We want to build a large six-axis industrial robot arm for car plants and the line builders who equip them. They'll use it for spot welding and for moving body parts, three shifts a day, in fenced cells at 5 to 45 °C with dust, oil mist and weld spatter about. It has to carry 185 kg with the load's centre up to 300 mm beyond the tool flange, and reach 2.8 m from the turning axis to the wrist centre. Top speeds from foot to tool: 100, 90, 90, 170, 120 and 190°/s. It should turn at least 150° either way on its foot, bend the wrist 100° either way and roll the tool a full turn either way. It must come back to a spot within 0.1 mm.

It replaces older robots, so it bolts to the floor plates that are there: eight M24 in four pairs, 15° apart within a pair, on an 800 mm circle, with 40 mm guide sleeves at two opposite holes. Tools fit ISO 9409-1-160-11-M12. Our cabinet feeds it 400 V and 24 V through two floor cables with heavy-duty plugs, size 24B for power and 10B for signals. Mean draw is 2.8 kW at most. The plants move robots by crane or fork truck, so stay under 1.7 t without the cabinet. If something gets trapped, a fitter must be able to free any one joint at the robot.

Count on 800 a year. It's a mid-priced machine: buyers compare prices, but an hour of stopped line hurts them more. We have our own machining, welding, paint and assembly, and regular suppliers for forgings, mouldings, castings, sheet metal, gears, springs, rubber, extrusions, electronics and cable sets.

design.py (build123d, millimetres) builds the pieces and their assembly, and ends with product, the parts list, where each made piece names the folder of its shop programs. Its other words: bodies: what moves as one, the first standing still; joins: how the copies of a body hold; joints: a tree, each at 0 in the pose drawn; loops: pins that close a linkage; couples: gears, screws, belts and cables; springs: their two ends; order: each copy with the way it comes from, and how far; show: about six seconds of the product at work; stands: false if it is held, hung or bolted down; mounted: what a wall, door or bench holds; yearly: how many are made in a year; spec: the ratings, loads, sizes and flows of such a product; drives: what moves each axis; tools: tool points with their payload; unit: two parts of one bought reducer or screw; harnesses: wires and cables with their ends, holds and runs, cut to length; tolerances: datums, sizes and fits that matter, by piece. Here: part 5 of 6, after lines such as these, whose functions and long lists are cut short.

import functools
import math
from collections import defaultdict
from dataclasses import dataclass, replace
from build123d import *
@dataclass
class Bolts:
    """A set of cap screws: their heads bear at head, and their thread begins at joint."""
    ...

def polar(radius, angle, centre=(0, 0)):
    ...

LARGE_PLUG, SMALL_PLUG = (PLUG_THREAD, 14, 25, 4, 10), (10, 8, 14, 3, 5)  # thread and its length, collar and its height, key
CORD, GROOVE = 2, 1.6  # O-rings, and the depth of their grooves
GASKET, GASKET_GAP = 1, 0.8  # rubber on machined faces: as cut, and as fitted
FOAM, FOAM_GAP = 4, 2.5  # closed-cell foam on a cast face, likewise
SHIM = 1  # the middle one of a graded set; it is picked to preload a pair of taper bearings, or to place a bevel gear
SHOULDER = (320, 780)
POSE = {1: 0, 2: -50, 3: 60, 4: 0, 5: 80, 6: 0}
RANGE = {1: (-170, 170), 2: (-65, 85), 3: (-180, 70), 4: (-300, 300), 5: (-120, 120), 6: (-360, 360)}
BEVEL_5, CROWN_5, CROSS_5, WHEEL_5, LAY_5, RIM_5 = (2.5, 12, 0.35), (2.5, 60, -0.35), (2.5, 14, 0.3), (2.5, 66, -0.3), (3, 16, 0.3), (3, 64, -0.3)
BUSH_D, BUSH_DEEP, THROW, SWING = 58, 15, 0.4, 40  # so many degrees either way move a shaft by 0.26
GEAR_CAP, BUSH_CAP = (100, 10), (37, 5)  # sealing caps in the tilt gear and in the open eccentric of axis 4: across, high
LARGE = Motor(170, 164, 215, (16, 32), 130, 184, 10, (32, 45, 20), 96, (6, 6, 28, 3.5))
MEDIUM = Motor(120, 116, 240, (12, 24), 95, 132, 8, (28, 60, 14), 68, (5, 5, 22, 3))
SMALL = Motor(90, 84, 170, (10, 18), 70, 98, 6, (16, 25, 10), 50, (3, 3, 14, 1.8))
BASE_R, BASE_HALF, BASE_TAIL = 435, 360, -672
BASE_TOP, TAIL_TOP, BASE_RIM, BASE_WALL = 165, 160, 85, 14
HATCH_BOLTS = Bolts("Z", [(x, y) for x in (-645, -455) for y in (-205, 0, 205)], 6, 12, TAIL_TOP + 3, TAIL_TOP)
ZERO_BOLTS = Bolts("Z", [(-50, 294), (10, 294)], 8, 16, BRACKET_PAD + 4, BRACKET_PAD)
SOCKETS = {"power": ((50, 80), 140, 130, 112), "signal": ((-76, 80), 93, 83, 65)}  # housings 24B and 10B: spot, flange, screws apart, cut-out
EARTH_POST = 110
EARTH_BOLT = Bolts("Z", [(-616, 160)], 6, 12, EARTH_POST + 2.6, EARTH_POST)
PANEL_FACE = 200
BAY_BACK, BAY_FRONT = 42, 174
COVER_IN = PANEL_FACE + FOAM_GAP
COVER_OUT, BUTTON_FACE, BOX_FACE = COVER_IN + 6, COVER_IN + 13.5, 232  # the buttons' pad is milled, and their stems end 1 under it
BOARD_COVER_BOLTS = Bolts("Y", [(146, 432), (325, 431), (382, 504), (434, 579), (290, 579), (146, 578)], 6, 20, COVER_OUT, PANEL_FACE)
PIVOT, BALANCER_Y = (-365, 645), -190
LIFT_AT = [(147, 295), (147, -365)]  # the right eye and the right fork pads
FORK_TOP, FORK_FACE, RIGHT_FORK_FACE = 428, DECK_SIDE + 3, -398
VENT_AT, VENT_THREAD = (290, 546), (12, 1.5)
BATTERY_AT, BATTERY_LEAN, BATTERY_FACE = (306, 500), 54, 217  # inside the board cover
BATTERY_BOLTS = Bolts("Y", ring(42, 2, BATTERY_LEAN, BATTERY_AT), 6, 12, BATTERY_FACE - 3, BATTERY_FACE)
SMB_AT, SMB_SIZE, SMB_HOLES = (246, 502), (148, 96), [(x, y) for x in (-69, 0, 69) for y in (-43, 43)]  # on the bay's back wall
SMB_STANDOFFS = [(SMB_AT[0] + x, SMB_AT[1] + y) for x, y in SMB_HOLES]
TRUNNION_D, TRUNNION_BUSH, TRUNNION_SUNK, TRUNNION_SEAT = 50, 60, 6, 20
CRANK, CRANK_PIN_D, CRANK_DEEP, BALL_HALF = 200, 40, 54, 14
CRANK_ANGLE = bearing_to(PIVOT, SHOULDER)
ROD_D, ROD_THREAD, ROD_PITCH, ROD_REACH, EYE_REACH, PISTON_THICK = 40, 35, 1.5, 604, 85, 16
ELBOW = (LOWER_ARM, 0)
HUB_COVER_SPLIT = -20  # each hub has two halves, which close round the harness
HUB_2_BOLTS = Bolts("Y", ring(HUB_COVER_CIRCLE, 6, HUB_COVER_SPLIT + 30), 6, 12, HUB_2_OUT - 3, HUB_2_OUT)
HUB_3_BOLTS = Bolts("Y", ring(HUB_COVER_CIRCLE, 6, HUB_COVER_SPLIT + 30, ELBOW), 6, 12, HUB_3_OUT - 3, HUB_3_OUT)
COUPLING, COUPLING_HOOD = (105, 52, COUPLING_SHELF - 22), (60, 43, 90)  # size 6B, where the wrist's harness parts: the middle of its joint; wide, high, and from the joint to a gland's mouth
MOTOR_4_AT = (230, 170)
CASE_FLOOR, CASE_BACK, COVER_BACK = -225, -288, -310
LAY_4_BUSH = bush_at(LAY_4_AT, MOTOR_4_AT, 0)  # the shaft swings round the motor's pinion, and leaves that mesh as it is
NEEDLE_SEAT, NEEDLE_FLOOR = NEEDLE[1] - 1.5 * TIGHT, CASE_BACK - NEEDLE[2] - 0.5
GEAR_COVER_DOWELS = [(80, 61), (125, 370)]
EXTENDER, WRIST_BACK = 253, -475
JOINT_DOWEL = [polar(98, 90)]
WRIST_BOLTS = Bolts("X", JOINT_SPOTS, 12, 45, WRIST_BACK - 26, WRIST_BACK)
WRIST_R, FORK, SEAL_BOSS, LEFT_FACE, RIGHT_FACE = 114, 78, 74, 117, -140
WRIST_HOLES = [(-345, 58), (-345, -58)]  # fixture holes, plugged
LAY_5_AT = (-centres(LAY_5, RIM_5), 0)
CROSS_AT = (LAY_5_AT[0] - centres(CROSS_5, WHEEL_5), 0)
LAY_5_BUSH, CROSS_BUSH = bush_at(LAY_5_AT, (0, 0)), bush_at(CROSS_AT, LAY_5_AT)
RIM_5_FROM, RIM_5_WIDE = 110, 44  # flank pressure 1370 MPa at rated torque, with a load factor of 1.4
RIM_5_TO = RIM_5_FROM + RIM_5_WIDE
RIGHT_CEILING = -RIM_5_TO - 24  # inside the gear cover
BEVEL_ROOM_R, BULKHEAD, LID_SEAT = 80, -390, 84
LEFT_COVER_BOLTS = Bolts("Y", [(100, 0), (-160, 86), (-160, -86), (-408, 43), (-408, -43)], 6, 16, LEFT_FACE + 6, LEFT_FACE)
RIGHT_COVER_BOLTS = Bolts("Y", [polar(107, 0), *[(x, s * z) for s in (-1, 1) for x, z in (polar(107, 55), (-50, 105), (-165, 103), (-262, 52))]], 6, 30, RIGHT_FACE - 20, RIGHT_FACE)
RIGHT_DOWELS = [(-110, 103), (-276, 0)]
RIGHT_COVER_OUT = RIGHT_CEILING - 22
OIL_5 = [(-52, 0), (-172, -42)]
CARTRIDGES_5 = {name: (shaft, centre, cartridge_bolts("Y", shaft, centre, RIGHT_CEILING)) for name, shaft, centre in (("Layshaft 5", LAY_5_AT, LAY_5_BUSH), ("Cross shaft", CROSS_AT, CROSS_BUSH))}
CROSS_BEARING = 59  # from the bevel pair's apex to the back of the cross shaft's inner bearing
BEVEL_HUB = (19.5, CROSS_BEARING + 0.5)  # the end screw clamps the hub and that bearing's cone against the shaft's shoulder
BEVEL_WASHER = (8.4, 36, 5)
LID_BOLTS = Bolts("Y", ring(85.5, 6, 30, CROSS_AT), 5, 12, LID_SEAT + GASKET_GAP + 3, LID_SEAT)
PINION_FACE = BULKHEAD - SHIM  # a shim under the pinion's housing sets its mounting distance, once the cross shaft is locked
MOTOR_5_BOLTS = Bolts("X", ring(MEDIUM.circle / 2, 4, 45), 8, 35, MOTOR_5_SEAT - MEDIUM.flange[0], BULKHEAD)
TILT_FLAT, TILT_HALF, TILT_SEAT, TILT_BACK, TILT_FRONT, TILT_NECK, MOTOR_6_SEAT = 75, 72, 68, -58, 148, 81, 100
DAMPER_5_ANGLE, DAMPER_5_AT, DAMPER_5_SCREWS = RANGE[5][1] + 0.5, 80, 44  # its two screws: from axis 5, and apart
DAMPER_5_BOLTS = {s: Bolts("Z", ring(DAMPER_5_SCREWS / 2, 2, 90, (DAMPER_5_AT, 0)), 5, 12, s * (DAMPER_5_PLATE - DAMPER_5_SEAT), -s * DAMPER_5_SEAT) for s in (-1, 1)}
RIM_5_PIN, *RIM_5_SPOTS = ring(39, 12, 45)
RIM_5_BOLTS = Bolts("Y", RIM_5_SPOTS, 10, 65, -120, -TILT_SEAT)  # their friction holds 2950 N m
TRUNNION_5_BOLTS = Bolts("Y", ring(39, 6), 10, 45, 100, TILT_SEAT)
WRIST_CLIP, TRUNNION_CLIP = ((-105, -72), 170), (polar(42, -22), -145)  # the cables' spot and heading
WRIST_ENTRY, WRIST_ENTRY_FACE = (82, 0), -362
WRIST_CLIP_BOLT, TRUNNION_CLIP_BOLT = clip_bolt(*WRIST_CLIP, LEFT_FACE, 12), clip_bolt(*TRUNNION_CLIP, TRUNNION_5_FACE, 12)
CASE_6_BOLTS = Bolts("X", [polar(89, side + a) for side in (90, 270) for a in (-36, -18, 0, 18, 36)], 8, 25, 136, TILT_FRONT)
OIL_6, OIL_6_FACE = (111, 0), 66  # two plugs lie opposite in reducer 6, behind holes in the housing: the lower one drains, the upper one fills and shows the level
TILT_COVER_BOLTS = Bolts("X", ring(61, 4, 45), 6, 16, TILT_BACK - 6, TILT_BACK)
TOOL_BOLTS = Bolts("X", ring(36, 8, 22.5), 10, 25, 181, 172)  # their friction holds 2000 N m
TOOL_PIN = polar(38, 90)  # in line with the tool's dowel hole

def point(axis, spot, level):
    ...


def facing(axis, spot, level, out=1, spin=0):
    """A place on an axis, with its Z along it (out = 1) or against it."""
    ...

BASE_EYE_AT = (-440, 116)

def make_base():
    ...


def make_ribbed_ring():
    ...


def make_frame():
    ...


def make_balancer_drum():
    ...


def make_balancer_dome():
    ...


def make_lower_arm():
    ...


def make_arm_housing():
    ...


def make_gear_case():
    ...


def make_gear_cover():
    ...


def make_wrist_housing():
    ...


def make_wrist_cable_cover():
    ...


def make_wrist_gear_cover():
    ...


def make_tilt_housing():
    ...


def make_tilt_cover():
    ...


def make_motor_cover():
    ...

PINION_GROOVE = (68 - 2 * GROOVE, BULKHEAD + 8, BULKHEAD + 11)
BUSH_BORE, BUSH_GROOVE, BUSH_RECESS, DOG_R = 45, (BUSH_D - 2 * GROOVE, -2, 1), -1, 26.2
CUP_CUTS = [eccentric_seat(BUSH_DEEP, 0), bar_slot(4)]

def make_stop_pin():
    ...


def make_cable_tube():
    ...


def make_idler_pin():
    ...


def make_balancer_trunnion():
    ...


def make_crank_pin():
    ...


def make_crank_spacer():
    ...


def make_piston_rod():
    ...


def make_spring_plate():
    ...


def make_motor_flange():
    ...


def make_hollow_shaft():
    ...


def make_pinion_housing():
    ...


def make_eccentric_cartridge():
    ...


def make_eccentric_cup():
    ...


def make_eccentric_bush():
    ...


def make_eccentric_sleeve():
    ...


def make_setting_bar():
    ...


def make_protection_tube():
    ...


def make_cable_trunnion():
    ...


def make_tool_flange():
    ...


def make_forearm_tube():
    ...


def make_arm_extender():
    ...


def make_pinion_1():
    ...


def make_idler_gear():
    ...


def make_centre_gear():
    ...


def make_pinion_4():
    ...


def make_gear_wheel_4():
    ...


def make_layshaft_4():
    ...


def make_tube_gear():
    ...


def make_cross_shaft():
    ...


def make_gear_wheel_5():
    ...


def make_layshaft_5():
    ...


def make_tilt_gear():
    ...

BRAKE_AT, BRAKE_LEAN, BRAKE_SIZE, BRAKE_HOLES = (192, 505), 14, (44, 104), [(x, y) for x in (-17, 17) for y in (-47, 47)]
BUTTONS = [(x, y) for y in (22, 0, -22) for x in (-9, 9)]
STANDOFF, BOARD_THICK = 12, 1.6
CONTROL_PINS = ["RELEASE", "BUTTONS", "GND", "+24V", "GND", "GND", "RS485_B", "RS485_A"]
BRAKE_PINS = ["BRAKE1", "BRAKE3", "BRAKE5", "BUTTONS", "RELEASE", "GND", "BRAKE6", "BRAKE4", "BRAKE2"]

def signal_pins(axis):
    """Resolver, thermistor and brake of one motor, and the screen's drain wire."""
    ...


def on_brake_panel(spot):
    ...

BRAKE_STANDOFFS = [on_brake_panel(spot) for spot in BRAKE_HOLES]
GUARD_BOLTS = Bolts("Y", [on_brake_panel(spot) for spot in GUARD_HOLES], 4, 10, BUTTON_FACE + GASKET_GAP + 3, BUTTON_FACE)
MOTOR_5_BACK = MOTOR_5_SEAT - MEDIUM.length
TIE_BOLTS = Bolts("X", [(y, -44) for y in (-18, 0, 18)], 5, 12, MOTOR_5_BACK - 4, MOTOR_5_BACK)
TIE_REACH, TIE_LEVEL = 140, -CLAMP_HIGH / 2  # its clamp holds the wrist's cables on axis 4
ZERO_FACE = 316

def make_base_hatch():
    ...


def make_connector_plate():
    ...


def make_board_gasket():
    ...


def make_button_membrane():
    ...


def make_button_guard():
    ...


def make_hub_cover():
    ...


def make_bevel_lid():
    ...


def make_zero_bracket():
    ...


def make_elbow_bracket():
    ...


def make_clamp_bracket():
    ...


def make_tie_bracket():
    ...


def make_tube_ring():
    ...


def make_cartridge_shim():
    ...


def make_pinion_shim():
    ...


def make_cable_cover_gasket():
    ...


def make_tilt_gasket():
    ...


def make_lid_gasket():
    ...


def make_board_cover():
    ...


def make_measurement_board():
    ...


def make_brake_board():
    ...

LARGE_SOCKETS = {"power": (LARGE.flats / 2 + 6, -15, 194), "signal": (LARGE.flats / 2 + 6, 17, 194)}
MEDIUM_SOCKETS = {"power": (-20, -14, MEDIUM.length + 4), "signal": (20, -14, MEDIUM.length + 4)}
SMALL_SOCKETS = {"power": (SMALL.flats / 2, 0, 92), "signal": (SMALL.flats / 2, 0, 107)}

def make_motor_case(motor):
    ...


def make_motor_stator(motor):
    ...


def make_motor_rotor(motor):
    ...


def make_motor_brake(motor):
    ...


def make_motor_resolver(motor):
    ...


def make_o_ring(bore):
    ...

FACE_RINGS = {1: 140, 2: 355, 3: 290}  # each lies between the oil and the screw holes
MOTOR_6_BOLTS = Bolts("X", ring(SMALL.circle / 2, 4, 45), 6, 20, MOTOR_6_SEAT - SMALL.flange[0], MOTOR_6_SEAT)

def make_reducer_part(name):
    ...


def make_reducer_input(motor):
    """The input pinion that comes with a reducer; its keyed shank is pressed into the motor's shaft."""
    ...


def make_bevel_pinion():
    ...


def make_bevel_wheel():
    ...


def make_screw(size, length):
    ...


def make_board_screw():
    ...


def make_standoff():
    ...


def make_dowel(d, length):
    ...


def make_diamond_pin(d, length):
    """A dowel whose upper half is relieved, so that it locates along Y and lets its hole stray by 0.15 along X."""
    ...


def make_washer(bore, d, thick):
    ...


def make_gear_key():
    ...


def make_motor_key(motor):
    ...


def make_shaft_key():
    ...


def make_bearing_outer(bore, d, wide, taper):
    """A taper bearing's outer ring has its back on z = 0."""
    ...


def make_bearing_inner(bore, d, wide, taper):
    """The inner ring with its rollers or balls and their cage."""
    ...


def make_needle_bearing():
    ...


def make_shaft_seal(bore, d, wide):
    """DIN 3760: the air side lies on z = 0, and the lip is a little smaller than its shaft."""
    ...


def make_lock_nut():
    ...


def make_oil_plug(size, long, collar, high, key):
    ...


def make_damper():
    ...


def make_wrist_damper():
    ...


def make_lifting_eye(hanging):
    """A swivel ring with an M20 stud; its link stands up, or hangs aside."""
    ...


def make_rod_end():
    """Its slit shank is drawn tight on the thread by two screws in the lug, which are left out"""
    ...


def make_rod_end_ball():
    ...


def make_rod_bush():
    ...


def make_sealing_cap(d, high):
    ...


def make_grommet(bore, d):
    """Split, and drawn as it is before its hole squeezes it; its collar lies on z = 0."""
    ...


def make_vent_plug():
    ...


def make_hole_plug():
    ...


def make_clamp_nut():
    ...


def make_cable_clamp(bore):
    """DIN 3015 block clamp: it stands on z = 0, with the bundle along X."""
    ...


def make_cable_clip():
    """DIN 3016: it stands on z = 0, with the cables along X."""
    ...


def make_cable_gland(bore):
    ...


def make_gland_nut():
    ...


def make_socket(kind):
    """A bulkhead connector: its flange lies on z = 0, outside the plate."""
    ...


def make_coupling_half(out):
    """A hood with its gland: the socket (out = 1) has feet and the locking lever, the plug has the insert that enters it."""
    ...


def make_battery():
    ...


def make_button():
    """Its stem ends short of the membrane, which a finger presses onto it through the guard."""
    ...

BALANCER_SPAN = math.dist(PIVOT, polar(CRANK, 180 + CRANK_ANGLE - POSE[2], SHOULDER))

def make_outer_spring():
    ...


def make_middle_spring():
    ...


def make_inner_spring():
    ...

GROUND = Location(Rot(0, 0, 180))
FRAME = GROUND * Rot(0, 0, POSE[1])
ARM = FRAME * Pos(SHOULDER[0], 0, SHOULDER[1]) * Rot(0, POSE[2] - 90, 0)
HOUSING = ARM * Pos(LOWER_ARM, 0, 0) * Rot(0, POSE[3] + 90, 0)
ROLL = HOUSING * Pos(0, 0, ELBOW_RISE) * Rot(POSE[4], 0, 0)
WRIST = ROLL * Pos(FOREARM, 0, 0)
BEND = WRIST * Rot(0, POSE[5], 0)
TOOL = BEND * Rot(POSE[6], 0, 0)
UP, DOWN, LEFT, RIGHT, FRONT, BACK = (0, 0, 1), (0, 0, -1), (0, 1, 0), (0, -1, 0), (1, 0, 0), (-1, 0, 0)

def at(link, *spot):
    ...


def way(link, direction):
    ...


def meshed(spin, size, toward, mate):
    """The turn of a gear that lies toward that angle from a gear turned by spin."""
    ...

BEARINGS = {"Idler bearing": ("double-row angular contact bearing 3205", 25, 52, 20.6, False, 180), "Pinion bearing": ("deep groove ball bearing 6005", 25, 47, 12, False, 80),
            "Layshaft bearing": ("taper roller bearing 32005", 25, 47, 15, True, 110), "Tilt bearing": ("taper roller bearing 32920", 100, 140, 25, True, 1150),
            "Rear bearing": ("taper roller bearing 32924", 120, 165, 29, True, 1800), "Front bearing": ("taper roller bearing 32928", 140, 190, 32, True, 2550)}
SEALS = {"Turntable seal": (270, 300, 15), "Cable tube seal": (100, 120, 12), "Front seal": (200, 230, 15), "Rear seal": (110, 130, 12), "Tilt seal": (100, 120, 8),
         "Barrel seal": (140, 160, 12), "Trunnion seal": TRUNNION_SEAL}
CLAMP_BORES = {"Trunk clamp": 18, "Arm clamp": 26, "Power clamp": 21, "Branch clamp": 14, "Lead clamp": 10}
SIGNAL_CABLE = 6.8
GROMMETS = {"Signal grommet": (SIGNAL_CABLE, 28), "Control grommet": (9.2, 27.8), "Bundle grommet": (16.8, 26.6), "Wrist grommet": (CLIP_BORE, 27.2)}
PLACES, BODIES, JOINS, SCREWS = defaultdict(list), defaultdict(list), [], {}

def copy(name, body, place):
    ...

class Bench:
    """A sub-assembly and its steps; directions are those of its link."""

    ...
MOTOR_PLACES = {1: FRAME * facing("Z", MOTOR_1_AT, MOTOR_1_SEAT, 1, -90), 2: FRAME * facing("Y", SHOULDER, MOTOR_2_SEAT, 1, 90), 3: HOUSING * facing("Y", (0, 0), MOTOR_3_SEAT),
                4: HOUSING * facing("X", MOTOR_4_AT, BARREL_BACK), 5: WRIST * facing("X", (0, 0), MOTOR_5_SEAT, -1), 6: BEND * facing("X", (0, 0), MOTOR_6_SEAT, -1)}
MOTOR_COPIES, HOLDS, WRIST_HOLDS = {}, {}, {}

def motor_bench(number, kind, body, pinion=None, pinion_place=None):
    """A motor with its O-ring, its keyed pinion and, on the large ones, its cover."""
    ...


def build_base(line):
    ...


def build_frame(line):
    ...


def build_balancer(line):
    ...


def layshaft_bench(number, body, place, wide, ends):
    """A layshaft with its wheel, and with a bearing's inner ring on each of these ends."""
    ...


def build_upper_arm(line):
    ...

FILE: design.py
def build_wrist(line):
    body, housing = "forearm", ("forearm", "Wrist housing-1")
    wrist, tilt, drive = Bench("wrist", WRIST), Bench("tilt housing", BEND), Bench("drive 6", BEND)
    drive.step([copy("Reducer 6 case", "tilt", BEND), copy("Reducer 6 carrier", "flange", TOOL)])
    drive.fit(motor_bench(6, "Small", "tilt"), BACK, 70)
    drive.screw(MOTOR_6_BOLTS, "tilt")
    tilt.put("Tilt housing", "tilt", BEND)
    tilt.fit(drive, FRONT, 240)
    tilt.screw(CASE_6_BOLTS, "tilt")
    for out in (-1, 1):
        tilt.put("Small oil plug", "tilt", BEND * facing("Z", OIL_6, out * OIL_6_FACE, out), (0, 0, out), 30)
    tilt.put("Tilt gasket", "tilt", BEND * facing("X", (0, 0), TILT_BACK - (GASKET_GAP + GASKET) / 2), BACK)
    tilt.put("Tilt cover", "tilt", BEND, BACK)
    tilt.screw(TILT_COVER_BOLTS, "tilt")
    flange = Bench("tool flange", TOOL)  # its pin is pressed in on the bench, and slips into the reducer
    flange.pin("8x24", "flange", TOOL, "X", TOOL_PIN, TOOL_BOLTS.joint + 12.5, -1, flange.put("Tool flange", "flange", TOOL))
    tilt.fit(flange, FRONT, 60)
    tilt.screw(TOOL_BOLTS, "flange", TOOL)
    wrist.put("Wrist housing", body, WRIST)
    for spot in WRIST_HOLES:
        wrist.put("Hole plug", body, WRIST * facing("Y", spot, -105, -1), RIGHT, 14, on=housing[1])
    cup = wrist.thrown("Y", LAY_5_AT, LAY_5_BUSH, BUSH_DEEP - 107, -1)
    wrist.eccentric("cup", body, cup)
    for out, bolts in DAMPER_5_BOLTS.items():
        met = Rot(0, out * DAMPER_5_ANGLE, 0)
        wrist.put("Wrist damper", body, WRIST * met * facing("Z", (DAMPER_5_AT, 0), bolts.joint, out), tuple(way(met, (0, 0, out))), 30)
        wrist.screw(bolts, body, WRIST * met)
    wrist.fit(tilt, FRONT, 240)
    journals = {}
    for out, name, place in ((-1, "Tilt gear", BEND * facing("Y", (0, 0), 0, -1)), (1, "Cable trunnion", BEND)):
        seat, journals[out] = WRIST * facing("Y", (0, 0), out * 82, out), Bench(name.lower(), WRIST)
        wrist.put("Tilt seal", body, WRIST * facing("Y", (0, 0), out * (SEAL_BOSS - 0.2), out), (0, out, 0), 80, on=housing[1])
        wrist.race("Tilt bearing", "outer", body, seat, (0, out, 0), 80, housing[1])
        journal = journals[out].put(name, "tilt", place)
        journals[out].put("Tilt shim", "tilt", WRIST * facing("Y", (0, 0), out * 107, out), (0, -out, 0))
        journals[out].race("Tilt bearing", "inner", "tilt", seat, (0, -out, 0), 60, journal)
    wrist.fit(journals[1], LEFT, 60)
    wrist.screw(TRUNNION_5_BOLTS, "tilt", BEND)
    wrist.put("Trunnion seal", body, WRIST * facing("Y", (0, 0), LEFT_FACE, -1), LEFT, 20, on=housing[1])  # the left bearing is packed with grease between its two seals
    wrist.pin("12x32", "tilt", BEND, "Y", RIM_5_PIN, 16.5 - TILT_SEAT, -1, "Tilt housing-1")
    wrist.fit(journals[-1], RIGHT, 90)
    wrist.screw(RIM_5_BOLTS, "tilt", BEND)
    wrist.put("Sealing cap", "tilt", BEND * facing("Y", (0, 0), 10.5 - RIM_5_TO, -1), RIGHT, 20, on="Tilt gear-1")
    wrist.put("Layshaft shim", body, WRIST * facing("Y", CROSS_AT, -CROSS_BEARING), RIGHT, 100)  # sets the bevel pair's backlash
    lay_spin = meshed(-POSE[5], RIM_5, 180, LAY_5)
    cross_spin = meshed(lay_spin, WHEEL_5, 180, CROSS_5)
    cross = WRIST * facing("Y", CROSS_AT, 0, -1, cross_spin)
    shaft = Bench("cross shaft", WRIST)
    shaft.put("Cross shaft", "cross shaft", cross)
    wrist.eccentric("sleeve", body, wrist.thrown("Y", CROSS_AT, CROSS_BUSH, -CROSS_BEARING, -1), 140)
    shaft.race("Layshaft bearing", "inner", "cross shaft", WRIST * facing("Y", CROSS_AT, -CROSS_BEARING, -1), LEFT, 60, "Cross shaft-1")
    shaft.put("Gear key", "cross shaft", cross, tuple(way(WRIST.inverse() * cross, FRONT)), 20)
    wrist.fit(shaft, RIGHT, 140)
    wrist.put("Bevel wheel", "cross shaft", cross, LEFT, 180, on="Cross shaft-1")
    wrist.fit(layshaft_bench(5, "layshaft 5", WRIST * facing("Y", LAY_5_AT, -107, -1, lay_spin), RIM_5_WIDE + 2, [UP, DOWN]), RIGHT, 110)
    wrist.race("Layshaft bearing", "inner", "cross shaft", WRIST * facing("Y", CROSS_AT, RIGHT_CEILING - BUSH_DEEP), RIGHT, 20, "Cross shaft-1")  # the anvil stands in the bevel room
    wrist.put("Bevel washer", "cross shaft", cross * Pos(0, 0, BEVEL_HUB[0] - BEVEL_WASHER[2]), LEFT, 150)
    wrist.screw(Bolts("Z", [(0, 0)], 8, 20, BEVEL_HUB[0] - BEVEL_WASHER[2], BEVEL_HUB[0]), "cross shaft", cross)
    wrist.put("Setting bar", body, cup * Pos(THROW, 0, CUP_CUTS[1].floor), RIGHT, 120, on="Eccentric cup-1", by="glue")
    wrist.dowels("8x24", body, "Y", RIGHT_DOWELS, RIGHT_FACE + 12.5, -1, housing[1])
    wrist.put("Wrist gear cover", body, WRIST, RIGHT)  # metal to metal, on a film of flange sealant
    wrist.screw(RIGHT_COVER_BOLTS, body)
    for seat in CARTRIDGES_5.values():
        wrist.cartridge(body, *seat)
    for spot in OIL_5:
        wrist.put("Oil plug", body, WRIST * facing("Y", spot, RIGHT_COVER_OUT + 4, -1), RIGHT, 20)
    bevel_spin = 180 + (180 + (180 - cross_spin) * CROWN_5[1]) / BEVEL_5[1]
    motor_5 = motor_bench(5, "Medium", body, "Bevel pinion", WRIST * facing("X", (0, 0), CROSS_AT[0], -1, bevel_spin))
    wrist.put("Pinion shim", body, WRIST * facing("X", (0, 0), PINION_FACE), BACK, 100)
    wrist.fit(motor_5, BACK, 220)
    wrist.screw(MOTOR_5_BOLTS, body)
    wrist.put("Tie bracket", body, WRIST * facing("X", (0, 0), MOTOR_5_BACK, -1), BACK, 20)
    wrist.screw(TIE_BOLTS, body)
    WRIST_HOLDS["front"] = wrist.clamp("Branch clamp", body, (MOTOR_5_BACK - TIE_REACH, 0, TIE_LEVEL), "Z", 1, "Y", 4)
    wrist.put("Lid gasket", body, WRIST * facing("Y", CROSS_AT, LID_SEAT + (GASKET_GAP + GASKET) / 2, -1), LEFT)
    wrist.put("Bevel lid", body, WRIST * facing("Y", CROSS_AT, LID_BOLTS.head, -1), LEFT)
    wrist.screw(LID_BOLTS, body)
    WRIST_HOLDS["bulkhead"] = wrist.grommet("Wrist grommet", "X", WRIST_ENTRY, WRIST_ENTRY_FACE, 1, *housing)
    WRIST_HOLDS["wrist clip"] = wrist.clip(body, WRIST, *WRIST_CLIP, WRIST_CLIP_BOLT)
    WRIST_HOLDS["trunnion clip"] = wrist.clip("tilt", BEND, *TRUNNION_CLIP, TRUNNION_CLIP_BOLT)
    wrist.put("Dowel 8x24", body, WRIST * facing("X", JOINT_DOWEL[0], WRIST_BACK - 12), BACK, on=housing[1])
    line.fit(wrist, tuple(way(GROUND.inverse() * ROLL, FRONT)), 430)
    line.screw(WRIST_BOLTS, body, WRIST, sideways=True)
    line.put("Wrist plug", "arm housing", HOUSING, tuple(way(GROUND.inverse() * HOUSING, BACK)), 40)


def close_up(line):
    """Glands, boards and covers."""
    line.step([copy("Standoff", "frame", FRAME * facing("Y", spot, BAY_BACK)) for spot in SMB_STANDOFFS], LEFT, 165)
    line.put("Measurement board", "frame", FRAME * facing("Y", SMB_AT, BAY_BACK + STANDOFF), LEFT, 155)
    line.step([copy("Board screw", "frame", FRAME * facing("Y", spot, BAY_BACK + STANDOFF + BOARD_THICK)) for spot in SMB_STANDOFFS], LEFT, 155)
    for name, bolts, centre in (("shoulder", HUB_2_BOLTS, (0, 0)), ("elbow", HUB_3_BOLTS, ELBOW)):
        place, cover = ARM * facing("Y", centre, bolts.joint, -1, HUB_COVER_SPLIT), Bench(f"{name} cover", ARM)
        gland = cover.put("Cable gland", "lower arm", place * Pos(0, 0, 3))
        for half in (place, place * Rot(0, 0, 180)):
            cover.put("Hub cover", "lower arm", half, tuple(way(ARM.inverse() * half, LEFT)), 30)
        cover.put("Gland nut", "lower arm", place * Pos(0, 0, -6), LEFT, 20)
        line.fit(cover, RIGHT, 14)
        line.screw(bolts, "lower arm", ARM)
        HOLDS[name] = {"by": gland, "at": at(place, 0, 0, 30), "along": way(ARM, RIGHT), "after": f"@{name} cover"}
    panel, level = Bench("board cover", FRAME), COVER_IN - STANDOFF
    panel.put("Board cover", "frame", FRAME)
    panel.put("Board gasket", "frame", FRAME * facing("Y", (0, 0), PANEL_FACE + (FOAM_GAP + FOAM) / 2, -1), RIGHT, 10)
    panel.step([copy("Gasket stop", "frame", FRAME * facing("Y", spot, PANEL_FACE)) for spot in BOARD_COVER_BOLTS.spots], RIGHT, 10)
    panel.put("Battery", "frame", FRAME * facing("Y", BATTERY_AT, BATTERY_FACE, -1, BATTERY_LEAN), RIGHT, 30)
    panel.screw(BATTERY_BOLTS, "frame")
    panel.step([copy("Standoff", "frame", FRAME * facing("Y", spot, COVER_IN, -1)) for spot in BRAKE_STANDOFFS], RIGHT, 10)
    brake = Bench("brake board", FRAME)
    brake.put("Brake board", "frame", FRAME * facing("Y", BRAKE_AT, level, -1, BRAKE_LEAN))
    for spot in BUTTONS:
        brake.put("Brake button", "frame", FRAME * facing("Y", on_brake_panel(spot), level, 1, -BRAKE_LEAN), LEFT, 10, on="Brake board-1", by="solder")
    panel.fit(brake, RIGHT, 30)
    panel.step([copy("Board screw", "frame", FRAME * facing("Y", spot, level - BOARD_THICK, -1)) for spot in BRAKE_STANDOFFS], RIGHT, 10)
    panel.put("Button membrane", "frame", FRAME * facing("Y", BRAKE_AT, BUTTON_FACE + (GASKET_GAP + GASKET) / 2, -1, BRAKE_LEAN), LEFT, 10)
    panel.put("Button guard", "frame", FRAME * facing("Y", BRAKE_AT, GUARD_BOLTS.head, -1, BRAKE_LEAN), LEFT, 10)
    panel.screw(GUARD_BOLTS, "frame")
    panel.put("Vent plug", "frame", FRAME * facing("Y", VENT_AT, BOX_FACE), LEFT, 10)
    line.fit(panel, LEFT, 30)
    line.screw(BOARD_COVER_BOLTS, "frame", FRAME, sunk=BOX_FACE - COVER_OUT)
    line.put("Cable cover gasket", "forearm", WRIST * facing("Y", (0, 0), LEFT_FACE + (GASKET_GAP + GASKET) / 2, -1), LEFT)
    line.put("Wrist cable cover", "forearm", WRIST, LEFT)
    line.screw(LEFT_COVER_BOLTS, "forearm", WRIST)
    line.put("Base hatch", "base", GROUND * Pos(0, 0, TAIL_TOP), UP)
    line.screw(HATCH_BOLTS, "base")
    line.put("Zero bracket", "base", GROUND * facing("Y", (0, 0), ZERO_FACE, -1), LEFT, 120)
    line.screw(ZERO_BOLTS, "base")
    for out, spot in zip((1, -1), LIFT_AT):
        line.put("Frame lifting eye", "frame", FRAME * facing("Z", spot, FORK_TOP, 1, -25), UP, 30)
        line.put("Base lifting eye", "base", GROUND * facing("Y", BASE_EYE_AT, out * BASE_HALF, out, 90 + out * 35), (0, out, 0), 30)


LINE = Bench("robot", GROUND)
for stage in (build_base, build_frame, build_balancer, build_upper_arm, build_wrist, close_up):
    stage(LINE)


# ---------------------------------------------------------------- wiring
# The cabinet holds the drives, the supplies with their fuses, and the stop circuit; its two floor cables plug into the base.
#   Protective earth: power socket > the post in the base, and a core of each power cable > its motor's case.
#   Drive outputs, 400 V three-phase: power socket > power cable > motor; 18 A and 43 A at peak (motors 1 to 3), 7 A (4 and 5), 4.5 A (6).
#   RELEASE, 24 V 3.8 A, on while the drives run: signal socket > control cable > measurement board > brake board's diodes and 1.5 A fuses > a pair of 0.5 mm2 to each of the six brakes.
#     The farthest loses 1.1 V in the robot; a floor cable of 7 m with cores of 1.5 mm2 takes 0.5 V more.
#   BUTTONS, 24 V 0.8 A: the same way, through the transistors that the brake board's six buttons switch, and the same fuses.
#   +24V, 0.2 A: control cable > measurement board > 15 V, 5 V and 3.3 V; without it, the 3.6 V battery keeps the turn counts.
#   Each resolver and thermistor: its signal cable > measurement board J1 to J6 > RS-485 in the control cable.
# The cables of motors 5 and 6 part under the elbow; the wrist's plug passes through the hollow shaft.
# Axes 1 and 4 twist what passes them by 320 to 340 degrees a metre, so whatever would make too thick a cable for that crosses them as loose fine-stranded cores.
# The jackets and screens of the motor cables that go up the arm begin above axis 1; all signals are screened throughout.
POWER_CABLES = {1: (4, 18), 2: (4, 18), 3: (4, 18), 4: (1, 7), 5: (1, 7), 6: (0.5, 4.5)}  # mm2, amps
BRAKE_AMPS = {1: 0.8, 2: 0.8, 3: 0.8, 4: 0.5, 5: 0.5, 6: 0.35}
CORE_COLOURS = ["white", "brown", "green", "yellow", "grey", "pink", "blue", "red", "black", "violet", "clear"]
MOTOR_PLUGS = [((1, 2, 3), LARGE_SOCKETS, ("M23 6", "M17 12")), ((4, 5), MEDIUM_SOCKETS, ("M17 4", "M17 12")), ((6,), SMALL_SOCKETS, ("Micro-Fit 2x2", "Micro-Fit 2x6"))]
M23_PINS = (1, 2, 6, 3)  # U, V, W and earth in the M23 5+PE power insert, whose third place is its leading earth contact
SHARED_PLUGS = {"power": {f"power{axis}": 4 * axis - 3 for axis in POSE}, "coupling": {"power5": 1, "power6": 5, "signal5": 9, "signal6": 20}, "jackets": {f"power{axis}": 4 * axis - 11 for axis in range(3, 7)}}  # each cable's first pin


def on_board(plug, board="Measurement board-1"):
    return {"board": board, "ref": plug}


def breakout(link, spot, along):
    return {"at": at(link, spot), "along": way(link, along)}


def run(start, length, link, spots, end):
    return [start, length, *(at(link, spot) for spot in spots), end]


def sleeved(*stretch):
    return {"via": run(*stretch), "cover": "braid"}


def tied(*stretch):
    return {"via": run(*stretch), "cover": "ties"}


def pin_at(end, line, core):
    return str(M23_PINS[core] if end in ("power1", "power2", "power3") else SHARED_PLUGS.get(end, {}).get(line, 1) + core)


def cable(line, kind, start, end, cores):
    """cores: by their place in the plug, each with its net, colour and amps."""
    return {"kind": kind, "from": start, "to": end, "cores": [[net, pin_at(start, line, k), pin_at(end, line, k), colour, amps] for k, (net, colour, amps) in cores.items()]}


def loose(line, size, start, end, cores):
    return [[net, f"{start}.{pin_at(start, line, k)}", f"{end}.{pin_at(end, line, k)}", f"{size} {colour}", amps] for k, (net, colour, amps) in cores.items()]


def power_cores(axis):
    amps = POWER_CABLES[axis][1]
    return dict(enumerate([(f"U{axis}", "brown", amps), (f"V{axis}", "black", amps), (f"W{axis}", "grey", amps), ("PE", "green-yellow", 0)]))


def power_cable(axis, start, end):
    return cable(f"power{axis}", f"4x{POWER_CABLES[axis][0]} screened robot cable, 600 V", start, end, power_cores(axis))


def power_wires(axis, start, end):
    return loose(f"power{axis}", f"{POWER_CABLES[axis][0]} mm2 flex PTFE 600 V", start, end, power_cores(axis))


def resolver_cores(axis):
    return {k: (signal_pins(axis)[k], CORE_COLOURS[k], 0.02 * (k < 8)) for k in (*range(8), 10)}


def brake_cores(axis, size=""):
    return {k: (signal_pins(axis)[k], CORE_COLOURS[k] + size, BRAKE_AMPS[axis]) for k in (8, 9)}


def signal_cable(axis, start, end):
    return {**cable(f"signal{axis}", "11x0.14 screened robot cable, twisted pairs, with a thicker brake pair", start, end, resolver_cores(axis) | brake_cores(axis, " 0.5 mm2")), "d": SIGNAL_CABLE}


def coupling_end(half, out, mate):
    return {"on": f"Wrist {mate}-1", "drawn": f"Wrist {half}-1", "by": "heavy-duty 33", "at": at(HOUSING * Pos(COUPLING), out * COUPLING_HOOD[2], 0, 0), "out": way(HOUSING, (out, 0, 0))}


ENDS = {f"{kind}{axis}": {"on": MOTOR_COPIES[axis]["case"], "by": plug, "at": at(MOTOR_PLACES[axis], spot), "out": way(MOTOR_PLACES[axis], UP if sockets is MEDIUM_SOCKETS else FRONT), "row": way(MOTOR_PLACES[axis], LEFT), "keyed": "numbered sleeve"}
        for axes, sockets, plugs in MOTOR_PLUGS for axis in axes for (kind, spot), plug in zip(sockets.items(), plugs)}
ENDS |= {f"J{axis}": {**on_board(f"J{axis}"), "keyed": "numbered sleeve", "fitted_in_place": True} for axis in POSE}
RESOLVER_1_ENDS = {name: ENDS.pop(name) for name in ("J1", "signal1")}
WRIST_ENDS = {name: ENDS.pop(name) for name in SHARED_PLUGS["coupling"]} | {"coupling": coupling_end("plug", -1, "socket")}
ENDS |= {"J7": on_board("J7"), "coupling": coupling_end("socket", 1, "plug"),
         "power": {"on": "Power socket-1", "by": "heavy-duty 24", "amps": 40, "mm2": 6, "at": at(GROUND, BASE_TAIL + 3, *SOCKETS["power"][0]), "out": way(GROUND, FRONT), "row": way(GROUND, LEFT)},
         "control": {"on": "Signal socket-1", "by": "heavy-duty 10", "amps": 16, "at": at(GROUND, BASE_TAIL + 3, *SOCKETS["signal"][0]), "out": way(GROUND, FRONT), "row": way(GROUND, LEFT)}}
RESOLVER_1_HOLDS = {"signal1 entry": HOLDS.pop("signal1 entry")}
HOLDS["motors"] = breakout(HOUSING, (185, 160, 260), (0.3, 0.3, -1))
ENDS["jackets"] = {"by": "strip", "body": "frame", **breakout(FRAME, (-105, 18, 515), (-0.7, -0.25, 0.65))}
CONTROL_CORES = dict(enumerate(zip(CONTROL_PINS, CORE_COLOURS, [3.8, 0.8, 1.4, 0.2, 1.3, 1.3, 0.03, 0.03])))
SERIAL_CORES = {k: CONTROL_CORES.pop(k) for k in (6, 7)}
RUNS = [
    sleeved("power", 185, GROUND, [], "tail"),
    tied("control", 200, GROUND, [], "tail"),
    sleeved("tail", 244, GROUND, [], "hub"),
    sleeved("hub", 730, GROUND, [(-110, 0, 42), (-35, 0, 64), (0, 0, 130), (0, 0, 200), (0, 0, 450)], "axis1"),  # about 500 of it stand on axis 1
    sleeved("axis1", 570, FRAME, [(-65, -12, 722), (-135, -12, 650), (-105, 0, 580), (-35, 42, 600)], "power1"),
    sleeved("axis1", 660, FRAME, [(-70, -14, 730), (-140, -16, 650), (-105, 40, 540), (20, 105, 500), (95, 125, 500)], "side"),
    {"via": run("axis1", 520, FRAME, [(-50, 2, 705), (-108, -2, 650), (-85, 35, 555), (30, 90, 525)], "control entry"), "cover": "sleeve"},
    sleeved("axis1", 430, FRAME, [(-75, -14, 740), (-155, -15, 655)], "jackets"),
    sleeved("jackets", 290, FRAME, [(0, 44, 472), (100, 5, 485)], "wall"),
    tied("control entry", 220, FRAME, [(200, 115, 522), (262, 135, 535)], "J7"),
    run("J2", 200, FRAME, [(240, 118, 472), (180, 85, 482)], "signal2 entry"),
    run("signal2 entry", 150, FRAME, [(85, 90, 478), (92, 130, 490)], "side"),
    sleeved("side", 440, FRAME, [(135, 243, 488), (235, 270, 455), (320, 298, 505)], "power2"),
    run("side", 420, FRAME, [(135, 243, 495), (230, 270, 467), (300, 298, 510)], "signal2"),
    sleeved("wall", 250, FRAME, [(265, -40, 440)], "deck"),
    *[run(f"J{axis}", length, FRAME, [spot], "pedestal") for axis, length, spot in ((3, 230, (275, 125, 508)), (4, 235, (280, 135, 452)), (5, 275, (255, 140, 510)), (6, 280, (265, 148, 445)))],
    sleeved("pedestal", 200, FRAME, [(325, -55, 445)], "deck"),
    sleeved("deck", 610, FRAME, [(303, -280, 455), (310, -350, 600), (318, -290, 745)], "shoulder"),
    sleeved("shoulder", 1255, ARM, [(70, -104, -5), (250, -110, -50), (470, -135, -50), (710, -225, -40), (850, -250, -35), (1010, -240, 0)], "elbow"),
    sleeved("elbow", 1030, HOUSING, [(30, -490, 40), (130, -520, 220), (165, -330, 345)], "top"),
    sleeved("top", 220, HOUSING, [(150, 105, 335)], "motors"),
    run("motors", 310, HOUSING, [(228, 160, 85)], "power3"),
    run("motors", 340, HOUSING, [(222, 170, 70)], "signal3"),
    run("motors", 190, HOUSING, [(170, 195, 175)], "power4"),
    run("motors", 215, HOUSING, [(175, 220, 175)], "signal4"),
    sleeved("motors", 620, HOUSING, [(235, 150, 120), (290, 120, -25), (300, 75, -175)], "coupling"),
]
WRIST_RUNS = [
    {**sleeved("coupling", 390, HOUSING, [(-105, 52, -190), (-160, 40, -70)], "case"), "cover": "orange braid"},
    {**sleeved("case", 435, HOUSING, [(-400, 25, 15), (-455, 12, 105), (-420, 0, 185)], "rear"), "cover": "orange braid"},
    run("rear", 978, ROLL, [(-100, 0, 0), (300, 0, 0)], "front"),
    run("front", 93, WRIST, [], "power5"),
    run("front", 93, WRIST, [], "signal5"),
    tied("front", 435, WRIST, [(-710, 46, -10), (-640, 68, 0), (-470, 68, 0), (-400, 84, 0)], "bulkhead"),
    tied("bulkhead", 407, WRIST, [(-310, 96, 4), (-220, 102, 18), (-160, 111, 22), (-105, 125, 12), (-68, 125, -34)], "wrist clip"),
    run("wrist clip", 488, WRIST, [(-148, 131, -45), (-150, 133, 15), (-100, 131, 55), (-20, 130, 62), (45, 130, 42), (62, 129, -12), (22, 129, -47)], "trunnion clip"),
    run("trunnion clip", 105, BEND, [], "power6"),
    run("trunnion clip", 113, BEND, [], "signal6"),
]
for early in (WRIST_ENDS["power5"], WRIST_ENDS["signal5"], WRIST_HOLDS["front"]):  # connected before the wrist goes on
    early["after"] = WRIST_HOLDS["front"]["by"]
HARNESSES = [
    {"name": "Main", "after": "Board screw-1", "ends": ENDS, "holds": HOLDS, "runs": RUNS,
     "wires": [*(wire for axis in POSE for wire in power_wires(axis, "power", f"power{axis}" if axis < 3 else "jackets")), *loose("control", "0.75 mm2 flex", "control", "J7", CONTROL_CORES)],
     "cables": [*(power_cable(axis, "jackets", f"power{axis}" if axis < 5 else "coupling") for axis in range(3, 7)),
                *(signal_cable(axis, f"J{axis}", f"signal{axis}" if axis < 5 else "coupling") for axis in range(2, 7)),
                cable("control", "2x0.25 screened robot cable, twisted pair", "control", "J7", SERIAL_CORES)]},
    {"name": "Wrist", "after": "Wrist plug-1", "ends": WRIST_ENDS, "holds": WRIST_HOLDS, "runs": WRIST_RUNS,
     "wires": [*power_wires(5, "coupling", "power5"), *(wire for axis in (5, 6) for wire in loose(f"signal{axis}", "0.5 mm2 flex", "coupling", f"signal{axis}", brake_cores(axis)))],
     "cables": [power_cable(6, "coupling", "power6"), *(cable(f"signal{axis}", "9x0.14 screened robot cable, twisted pairs", "coupling", f"signal{axis}", resolver_cores(axis)) for axis in (5, 6))]},
    {"name": "Resolver 1", "after": "@elbow cover", "ends": RESOLVER_1_ENDS, "holds": RESOLVER_1_HOLDS, "cables": [signal_cable(1, "J1", "signal1")],
     "runs": [run("J1", 190, FRAME, [(238, 118, 552), (180, 85, 558)], "signal1 entry"), run("signal1 entry", 205, FRAME, [(60, 52, 580), (5, 62, 618)], "signal1")]},
    {"name": "Earth", "after": "Earth washer-1", "runs": [run("socket", 90, GROUND, [(-630, 112, 100)], "post")], "wires": [["PE", "socket.1", "post.1", "4 mm2 green-yellow"]],
     "ends": {"socket": {"on": "Power socket-1", "by": "ferrule", "at": at(GROUND, BASE_TAIL + 3, 100, 90), "out": way(GROUND, FRONT)},
              "post": {"on": "Base-1", "by": "ring M6", "at": at(GROUND, *EARTH_BOLT.spots[0], EARTH_POST), "out": way(GROUND, RIGHT), "row": way(GROUND, UP)}}},
    # These two are long enough for the board cover to be laid aside while they stay plugged in.
    {"name": "Brake link", "after": "@elbow cover", "ends": {"J8": on_board("J8"), "brakes": on_board("J1", "Brake board-1")},
     "runs": [{"via": run("J8", 340, FRAME, [(350, 105, 530), (385, 135, 505), (330, 150, 455), (270, 140, 430), (215, 140, 445)], "brakes"), "cover": "ties"}],
     "wires": [[net, f"J8.{k + 1}", f"brakes.{k + 1}", f"AWG20 {CORE_COLOURS[k]}", 3.8 if net == "RELEASE" else 0.8] for k, net in enumerate(BRAKE_PINS)]},
    {"name": "Battery lead", "after": "@elbow cover", "runs": [run("battery", 320, FRAME, [(390, 150, 550), (420, 90, 540), (360, 110, 440)], "J9")],
     "ends": {"J9": on_board("J9"), "battery": {"on": "Battery-1", "by": "lead", "at": at(FRAME, point("Y", BATTERY_AT, BATTERY_FACE - 36)), "out": way(FRAME, RIGHT), "row": way(FRAME, FRONT)}},
     "wires": [["VBAT", "battery.1", "J9.1", "AWG24 red", 0.05], ["GND", "battery.2", "J9.2", "AWG24 black", 0.05]]},
]


# ---------------------------------------------------------------- tolerances
def bored_to_dowels(axis, joint, rim, dowels, into, bores):
    """A half of a gearbox: its joint face and dowel holes are the datums of its bores, each given by its spot, diameter and level."""
    holes = [list(point(axis, spot, joint + 6 * into)) for spot in dowels]
    return {"general": "ISO 2768-mK", "datums": [list(point(axis, rim, joint)), *holes],
            "features": [*({"at": hole, "position": 0.04} for hole in holes), *({"at": list(point(axis, spot, level)), "d": d, "size": "H6", "position": 0.03} for spot, d, level in bores)]}


TOLERANCES = {"Gear case": bored_to_dowels("X", CASE_BACK, (308, 150), GEAR_COVER_DOWELS, 1, [(MOTOR_4_AT, MEDIUM.pilot, CASE_FLOOR + 10), (LAY_4_BUSH, BUSH_D, CASE_FLOOR + 10)]),
              "Gear cover": bored_to_dowels("X", CASE_BACK, (308, 150), GEAR_COVER_DOWELS, -1, [(MOTOR_4_AT, NEEDLE_SEAT, CASE_BACK - 10), (LAY_4_BUSH, BUSH_D, CASE_BACK - 10)]),
              "Wrist housing": bored_to_dowels("Y", RIGHT_FACE, (-80, 103), RIGHT_DOWELS, 1, [(centre, BUSH_D, -95) for centre in (LAY_5_BUSH, CROSS_BUSH)]),
              "Wrist gear cover": bored_to_dowels("Y", RIGHT_FACE, (-80, 103), RIGHT_DOWELS, -1, [(centre, BUSH_D, RIGHT_CEILING - 10) for centre in (LAY_5_BUSH, CROSS_BUSH)])}


def placed(name, shape):
    return [place * shape for place in PLACES[name]]


if __name__ == "__main__":
    assembly = Compound(children=[
        *placed("Base", make_base()),  # Base
        *placed("Stop pin", make_stop_pin()),  # Stop pin
        *placed("Cable tube", make_cable_tube()),  # Cable tube
        *placed("Connector plate", make_connector_plate()),  # Connector plate
        *placed("Ribbed ring", make_ribbed_ring()),  # Ribbed ring
        *placed("Centre gear", make_centre_gear()),  # Centre gear
        *placed("Frame", make_frame()),  # Frame
        *placed("Idler gear", make_idler_gear()),  # Idler gear
        *placed("Idler pin", make_idler_pin()),  # Idler pin
        *placed("Clamp bracket", make_clamp_bracket()),  # Clamp bracket
        *placed("Motor cover", make_motor_cover()),  # Motor cover
        *placed("Pinion 1", make_pinion_1()),  # Pinion 1
        *placed("Lower arm", make_lower_arm()),  # Lower arm
        *placed("Balancer drum", make_balancer_drum()),  # Balancer drum
        *placed("Outer spring", make_outer_spring()),  # Outer spring
        *placed("Middle spring", make_middle_spring()),  # Middle spring
        *placed("Inner spring", make_inner_spring()),  # Inner spring
        *placed("Spring plate", make_spring_plate()),  # Spring plate
        *placed("Piston rod", make_piston_rod()),  # Piston rod
        *placed("Crank spacer", make_crank_spacer()),  # Crank spacer
        *placed("Balancer dome", make_balancer_dome()),  # Balancer dome
        *placed("Balancer trunnion", make_balancer_trunnion()),  # Balancer trunnion
        *placed("Crank pin", make_crank_pin()),  # Crank pin
        *placed("Arm housing", make_arm_housing()),  # Arm housing
        *placed("Forearm tube", make_forearm_tube()),  # Forearm tube
        *placed("Hollow shaft", make_hollow_shaft()),  # Hollow shaft
        *placed("Gear case", make_gear_case()),  # Gear case
        *placed("Eccentric cartridge", make_eccentric_cartridge()),  # Eccentric cartridge
        *placed("Eccentric cup", make_eccentric_cup()),  # Eccentric cup
        *placed("Eccentric bush", make_eccentric_bush()),  # Eccentric bush
        *placed("Eccentric sleeve", make_eccentric_sleeve()),  # Eccentric sleeve
        *placed("Setting bar", make_setting_bar()),  # Setting bar
        *placed("Cartridge shim", make_cartridge_shim()),  # Cartridge shim
        *placed("Pinion shim", make_pinion_shim()),  # Pinion shim
        *placed("Protection tube", make_protection_tube()),  # Protection tube
        *placed("Tube ring", make_tube_ring()),  # Tube ring
        *placed("Tube gear", make_tube_gear()),  # Tube gear
        *placed("Layshaft 4", make_layshaft_4()),  # Layshaft 4
        *placed("Gear wheel 4", make_gear_wheel_4()),  # Gear wheel 4
        *placed("Gear cover", make_gear_cover()),  # Gear cover
        *placed("Motor flange", make_motor_flange()),  # Motor flange
        *placed("Pinion 4", make_pinion_4()),  # Pinion 4
        *placed("Elbow bracket", make_elbow_bracket()),  # Elbow bracket
        *placed("Arm extender", make_arm_extender()),  # Arm extender
        *placed("Tilt housing", make_tilt_housing()),  # Tilt housing
        *placed("Tilt gasket", make_tilt_gasket()),  # Tilt gasket
        *placed("Tilt cover", make_tilt_cover()),  # Tilt cover
        *placed("Tool flange", make_tool_flange()),  # Tool flange
        *placed("Wrist housing", make_wrist_housing()),  # Wrist housing
        *placed("Cable trunnion", make_cable_trunnion()),  # Cable trunnion
        *placed("Tilt gear", make_tilt_gear()),  # Tilt gear
        *placed("Cross shaft", make_cross_shaft()),  # Cross shaft
        *placed("Layshaft 5", make_layshaft_5()),  # Layshaft 5
        *placed("Gear wheel 5", make_gear_wheel_5()),  # Gear wheel 5
        *placed("Wrist gear cover", make_wrist_gear_cover()),  # Wrist gear cover
        *placed("Pinion housing", make_pinion_housing()),  # Pinion housing
        *placed("Tie bracket", make_tie_bracket()),  # Tie bracket
        *placed("Lid gasket", make_lid_gasket()),  # Lid gasket
        *placed("Cable cover gasket", make_cable_cover_gasket()),  # Cable cover gasket
        *placed("Bevel lid", make_bevel_lid()),  # Bevel lid
        *placed("Hub cover", make_hub_cover()),  # Hub cover
        *placed("Board cover", make_board_cover()),  # Board cover
        *placed("Board gasket", make_board_gasket()),  # Board gasket
        *placed("Brake board", make_brake_board()),  # Brake board
        *placed("Measurement board", make_measurement_board()),  # Measurement board
        *placed("Button guard", make_button_guard()),  # Button guard
        *placed("Button membrane", make_button_membrane()),  # Button membrane

        *placed("Wrist cable cover", make_wrist_cable_cover()),  # Wrist cable cover
        *placed("Base hatch", make_base_hatch()),  # Base hatch
        *placed("Zero bracket", make_zero_bracket()),  # Zero bracket
        *placed("Trunk clamp", make_cable_clamp(CLAMP_BORES["Trunk clamp"])),  # Trunk clamp
        *placed("Power socket", make_socket("power")),  # Power socket
        *placed("Signal socket", make_socket("signal")),  # Signal socket
        *placed("Earth washer", make_washer(6.4, 12, 1.6)),  # Earth washer
        *placed("Turntable seal", make_shaft_seal(*SEALS["Turntable seal"])),  # Turntable seal
        *placed("Reducer 1 case", make_reducer_part("Reducer 1 case")),  # Reducer 1 case
        *placed("Reducer 1 carrier", make_reducer_part("Reducer 1 carrier")),  # Reducer 1 carrier
        *placed("Reducer 1 input", make_reducer_part("Reducer 1 input")),  # Reducer 1 input
        *placed("Dowel 12x32", make_dowel(12, 32)),  # Dowel 12x32
        *placed("Diamond pin 12x32", make_diamond_pin(12, 32)),  # Diamond pin 12x32
        *placed("Reducer 1 O-ring", make_o_ring(FACE_RINGS[1])),  # Reducer 1 O-ring
        *placed("Oil plug", make_oil_plug(*LARGE_PLUG)),  # Oil plug
        *placed("Painted oil plug", make_oil_plug(*LARGE_PLUG)),  # Painted oil plug
        *placed("Small oil plug", make_oil_plug(*SMALL_PLUG)),  # Small oil plug
        *placed("Cable tube seal", make_shaft_seal(*SEALS["Cable tube seal"])),  # Cable tube seal
        *placed("Idler bearing outer ring", make_bearing_outer(*BEARINGS["Idler bearing"][1:5])),  # Idler bearing outer ring
        *placed("Idler bearing inner ring", make_bearing_inner(*BEARINGS["Idler bearing"][1:5])),  # Idler bearing inner ring
        *placed("Idler shim", make_washer(25.1, 35, 2)),  # Idler shim
        *placed("Power clamp", make_cable_clamp(CLAMP_BORES["Power clamp"])),  # Power clamp
        *placed("Arm clamp", make_cable_clamp(CLAMP_BORES["Arm clamp"])),  # Arm clamp
        *placed("Lead clamp", make_cable_clamp(CLAMP_BORES["Lead clamp"])),  # Lead clamp
        *placed("Signal grommet", make_grommet(*GROMMETS["Signal grommet"])),  # Signal grommet
        *placed("Control grommet", make_grommet(*GROMMETS["Control grommet"])),  # Control grommet
        *placed("Bundle grommet", make_grommet(*GROMMETS["Bundle grommet"])),  # Bundle grommet
        *placed("Wrist grommet", make_grommet(*GROMMETS["Wrist grommet"])),  # Wrist grommet
        *placed("Vent plug", make_vent_plug()),  # Vent plug
        *placed("Hole plug", make_hole_plug()),  # Hole plug
        *placed("Battery", make_battery()),  # Battery
        *placed("Clamp nut", make_clamp_nut()),  # Clamp nut
        *placed("Damper", make_damper()),  # Damper
        *placed("Wrist damper", make_wrist_damper()),  # Wrist damper
        *placed("Reducer 2 case", make_reducer_part("Reducer 2 case")),  # Reducer 2 case
        *placed("Reducer 2 carrier", make_reducer_part("Reducer 2 carrier")),  # Reducer 2 carrier
        *placed("Reducer 2 O-ring", make_o_ring(FACE_RINGS[2])),  # Reducer 2 O-ring
        *placed("Large motor case", make_motor_case(LARGE)),  # Large motor case
        *placed("Large motor stator", make_motor_stator(LARGE)),  # Large motor stator
        *placed("Large motor rotor", make_motor_rotor(LARGE)),  # Large motor rotor
        *placed("Large motor brake", make_motor_brake(LARGE)),  # Large motor brake
        *placed("Large motor resolver", make_motor_resolver(LARGE)),  # Large motor resolver
        *placed("Large motor O-ring", make_o_ring(LARGE.pilot - 2 * GROOVE)),  # Large motor O-ring
        *placed("Large motor key", make_motor_key(LARGE)),  # Large motor key
        *placed("Reducer 2 input", make_reducer_input(LARGE)),  # Reducer 2 input
        *placed("Rod bush", make_rod_bush()),  # Rod bush
        *placed("Guide bush", make_washer(ROD_D, 50, 40)),  # Guide bush
        *placed("Rod end", make_rod_end()),  # Rod end
        *placed("Rod end ball", make_rod_end_ball()),  # Rod end ball
        *placed("Trunnion bush", make_washer(TRUNNION_D, TRUNNION_BUSH, 35)),  # Trunnion bush
        *placed("Front bearing outer ring", make_bearing_outer(*BEARINGS["Front bearing"][1:5])),  # Front bearing outer ring
        *placed("Front bearing inner ring", make_bearing_inner(*BEARINGS["Front bearing"][1:5])),  # Front bearing inner ring
        *placed("Front seal", make_shaft_seal(*SEALS["Front seal"])),  # Front seal
        *placed("Barrel seal", make_shaft_seal(*SEALS["Barrel seal"])),  # Barrel seal
        *placed("Dowel 8x24", make_dowel(8, 24)),  # Dowel 8x24
        *placed("Rear bearing outer ring", make_bearing_outer(*BEARINGS["Rear bearing"][1:5])),  # Rear bearing outer ring
        *placed("Rear bearing inner ring", make_bearing_inner(*BEARINGS["Rear bearing"][1:5])),  # Rear bearing inner ring
        *placed("Shaft key", make_shaft_key()),  # Shaft key
        *placed("Layshaft bearing outer ring", make_bearing_outer(*BEARINGS["Layshaft bearing"][1:5])),  # Layshaft bearing outer ring
        *placed("Layshaft bearing inner ring", make_bearing_inner(*BEARINGS["Layshaft bearing"][1:5])),  # Layshaft bearing inner ring
        *placed("Lock nut", make_lock_nut()),  # Lock nut
        *placed("Diamond pin 8x24", make_diamond_pin(8, 24)),  # Diamond pin 8x24
        *placed("Layshaft shim", make_washer(37, 46.9, SHIM)),  # Layshaft shim
        *placed("Rear seal", make_shaft_seal(*SEALS["Rear seal"])),  # Rear seal
        *placed("Reducer 3 case", make_reducer_part("Reducer 3 case")),  # Reducer 3 case
        *placed("Reducer 3 carrier", make_reducer_part("Reducer 3 carrier")),  # Reducer 3 carrier
        *placed("Reducer 3 O-ring", make_o_ring(FACE_RINGS[3])),  # Reducer 3 O-ring
        *placed("Reducer 3 input", make_reducer_input(LARGE)),  # Reducer 3 input
        *placed("Medium motor case", make_motor_case(MEDIUM)),  # Medium motor case
        *placed("Medium motor stator", make_motor_stator(MEDIUM)),  # Medium motor stator
        *placed("Medium motor rotor", make_motor_rotor(MEDIUM)),  # Medium motor rotor
        *placed("Medium motor brake", make_motor_brake(MEDIUM)),  # Medium motor brake
        *placed("Medium motor resolver", make_motor_resolver(MEDIUM)),  # Medium motor resolver
        *placed("Medium motor O-ring", make_o_ring(MEDIUM.pilot - 2 * GROOVE)),  # Medium motor O-ring
        *placed("Medium motor key", make_motor_key(MEDIUM)),  # Medium motor key
        *placed("Branch clamp", make_cable_clamp(CLAMP_BORES["Branch clamp"])),  # Branch clamp
        *placed("Wrist socket", make_coupling_half(1)),  # Wrist socket
        *placed("Wrist plug", make_coupling_half(-1)),  # Wrist plug
        *placed("Reducer 6 case", make_reducer_part("Reducer 6 case")),  # Reducer 6 case
        *placed("Reducer 6 carrier", make_reducer_part("Reducer 6 carrier")),  # Reducer 6 carrier
        *placed("Small motor case", make_motor_case(SMALL)),  # Small motor case
        *placed("Small motor stator", make_motor_stator(SMALL)),  # Small motor stator
        *placed("Small motor rotor", make_motor_rotor(SMALL)),  # Small motor rotor
        *placed("Small motor brake", make_motor_brake(SMALL)),  # Small motor brake
        *placed("Small motor resolver", make_motor_resolver(SMALL)),  # Small motor resolver
        *placed("Small motor O-ring", make_o_ring(SMALL.pilot - 2 * GROOVE)),  # Small motor O-ring
        *placed("Small motor key", make_motor_key(SMALL)),  # Small motor key
        *placed("Reducer 6 input", make_reducer_input(SMALL)),  # Reducer 6 input
        *placed("Tilt seal", make_shaft_seal(*SEALS["Tilt seal"])),  # Tilt seal
        *placed("Trunnion seal", make_shaft_seal(*SEALS["Trunnion seal"])),  # Trunnion seal
        *placed("Tilt bearing outer ring", make_bearing_outer(*BEARINGS["Tilt bearing"][1:5])),  # Tilt bearing outer ring
        *placed("Tilt bearing inner ring", make_bearing_inner(*BEARINGS["Tilt bearing"][1:5])),  # Tilt bearing inner ring
        *placed("Tilt shim", make_washer(100.1, 120, SHIM)),  # Tilt shim
        *placed("Sealing cap", make_sealing_cap(*GEAR_CAP)),  # Sealing cap
        *placed("Small sealing cap", make_sealing_cap(*BUSH_CAP)),  # Small sealing cap
        *placed("Gear key", make_gear_key()),  # Gear key
        *placed("Bevel wheel", make_bevel_wheel()),  # Bevel wheel
        *placed("Bevel washer", make_washer(*BEVEL_WASHER)),  # Bevel washer
        *placed("Needle bearing", make_needle_bearing()),  # Needle bearing
        *placed("Eccentric O-ring", make_o_ring(BUSH_GROOVE[0])),  # Eccentric O-ring
        *placed("Dowel 3x12", make_dowel(3, 12)),  # Dowel 3x12
        *placed("Pinion O-ring", make_o_ring(PINION_GROOVE[0])),  # Pinion O-ring
        *placed("Pinion bearing outer ring", make_bearing_outer(*BEARINGS["Pinion bearing"][1:5])),  # Pinion bearing outer ring
        *placed("Pinion bearing inner ring", make_bearing_inner(*BEARINGS["Pinion bearing"][1:5])),  # Pinion bearing inner ring
        *placed("Bevel pinion", make_bevel_pinion()),  # Bevel pinion
        *placed("Cable gland", make_cable_gland(CLAMP_BORES["Arm clamp"])),  # Cable gland
        *placed("Cable clip", make_cable_clip()),  # Cable clip
        *placed("Gland nut", make_gland_nut()),  # Gland nut
        *placed("Standoff", make_standoff()),  # Standoff
        *placed("Gasket stop", make_washer(6.2, 9, FOAM_GAP)),  # Gasket stop
        *placed("Brake button", make_button()),  # Brake button
        *placed("Board screw", make_board_screw()),  # Board screw
        *placed("Frame lifting eye", make_lifting_eye(False)),  # Frame lifting eye
        *placed("Base lifting eye", make_lifting_eye(True)),  # Base lifting eye
        *placed("Screw M4x10", make_screw(4, 10)),  # Screw M4x10
        *placed("Screw M5x12 with thread lock", make_screw(5, 12)),  # Screw M5x12 with thread lock
        *placed("Screw M6x12", make_screw(6, 12)),  # Screw M6x12
        *placed("Screw M6x16", make_screw(6, 16)),  # Screw M6x16
        *placed("Screw M6x20", make_screw(6, 20)),  # Screw M6x20
        *placed("Screw M6x30", make_screw(6, 30)),  # Screw M6x30
        *placed("Screw M6x50", make_screw(6, 50)),  # Screw M6x50
        *placed("Screw M6x55", make_screw(6, 55)),  # Screw M6x55
        *placed("Screw M8x16 with thread lock", make_screw(8, 16)),  # Screw M8x16 with thread lock
        *placed("Screw M8x20 with thread lock", make_screw(8, 20)),  # Screw M8x20 with thread lock
        *placed("Screw M8x25", make_screw(8, 25)),  # Screw M8x25
        *placed("Screw M8x35", make_screw(8, 35)),  # Screw M8x35
        *placed("Screw M10x25", make_screw(10, 25)),  # Screw M10x25
        *placed("Screw M10x35", make_screw(10, 35)),  # Screw M10x35
        *placed("Screw M10x45", make_screw(10, 45)),  # Screw M10x45
        *placed("Screw M10x65 with thread lock", make_screw(10, 65)),  # Screw M10x65 with thread lock
        *placed("Screw M12x35", make_screw(12, 35)),  # Screw M12x35
        *placed("Screw M12x45", make_screw(12, 45)),  # Screw M12x45
        *placed("Screw M12x90", make_screw(12, 90)),  # Screw M12x90
        *placed("Screw M12x130 with thread lock", make_screw(12, 130)),  # Screw M12x130 with thread lock
        *placed("Screw M16x45 with thread lock", make_screw(16, 45)),  # Screw M16x45 with thread lock
        *placed("Screw M16x55", make_screw(16, 55)),  # Screw M16x55
        *placed("Screw M16x65", make_screw(16, 65)),  # Screw M16x65
    ])


def hinge(name, on, moves, link, spot, axis, number=None):
    return {"name": name, "type": "hinge", "on": on, "moves": moves, "at": at(link, spot), "axis": way(link, axis), **({"range": [end - POSE[number] for end in RANGE[number]]} if number else {})}


def gear_pair(follows, drive, size, mate, between):
    return {"follows": follows, "drive": drive, "ratio": -mate[1] / size[1], "between": between}


def drive(number, rated, peak, speed):
    return {"joint": f"axis {number}", "by": [MOTOR_COPIES[number]["stator"], MOTOR_COPIES[number]["rotor"]], "rated": rated, "peak": peak, "speed": speed, "brake": True}


def move(seconds, *angles):
    """A move to these angles of axes 1 to 6, counted from the robot's zero pose."""
    return {"move": {f"axis {number}": angle - POSE[number] for number, angle in zip(POSE, angles)}, "seconds": seconds}


ORIGIN = (0, 0, 0)
ROD_TRAVEL = [math.dist(PIVOT, polar(CRANK, 180 + CRANK_ANGLE - angle, SHOULDER)) - BALANCER_SPAN for angle in (0, RANGE[2][1])]
product = {
    "name": "Six-axis industrial robot arm, 185 kg, 2.8 m",
    "yearly": 800,
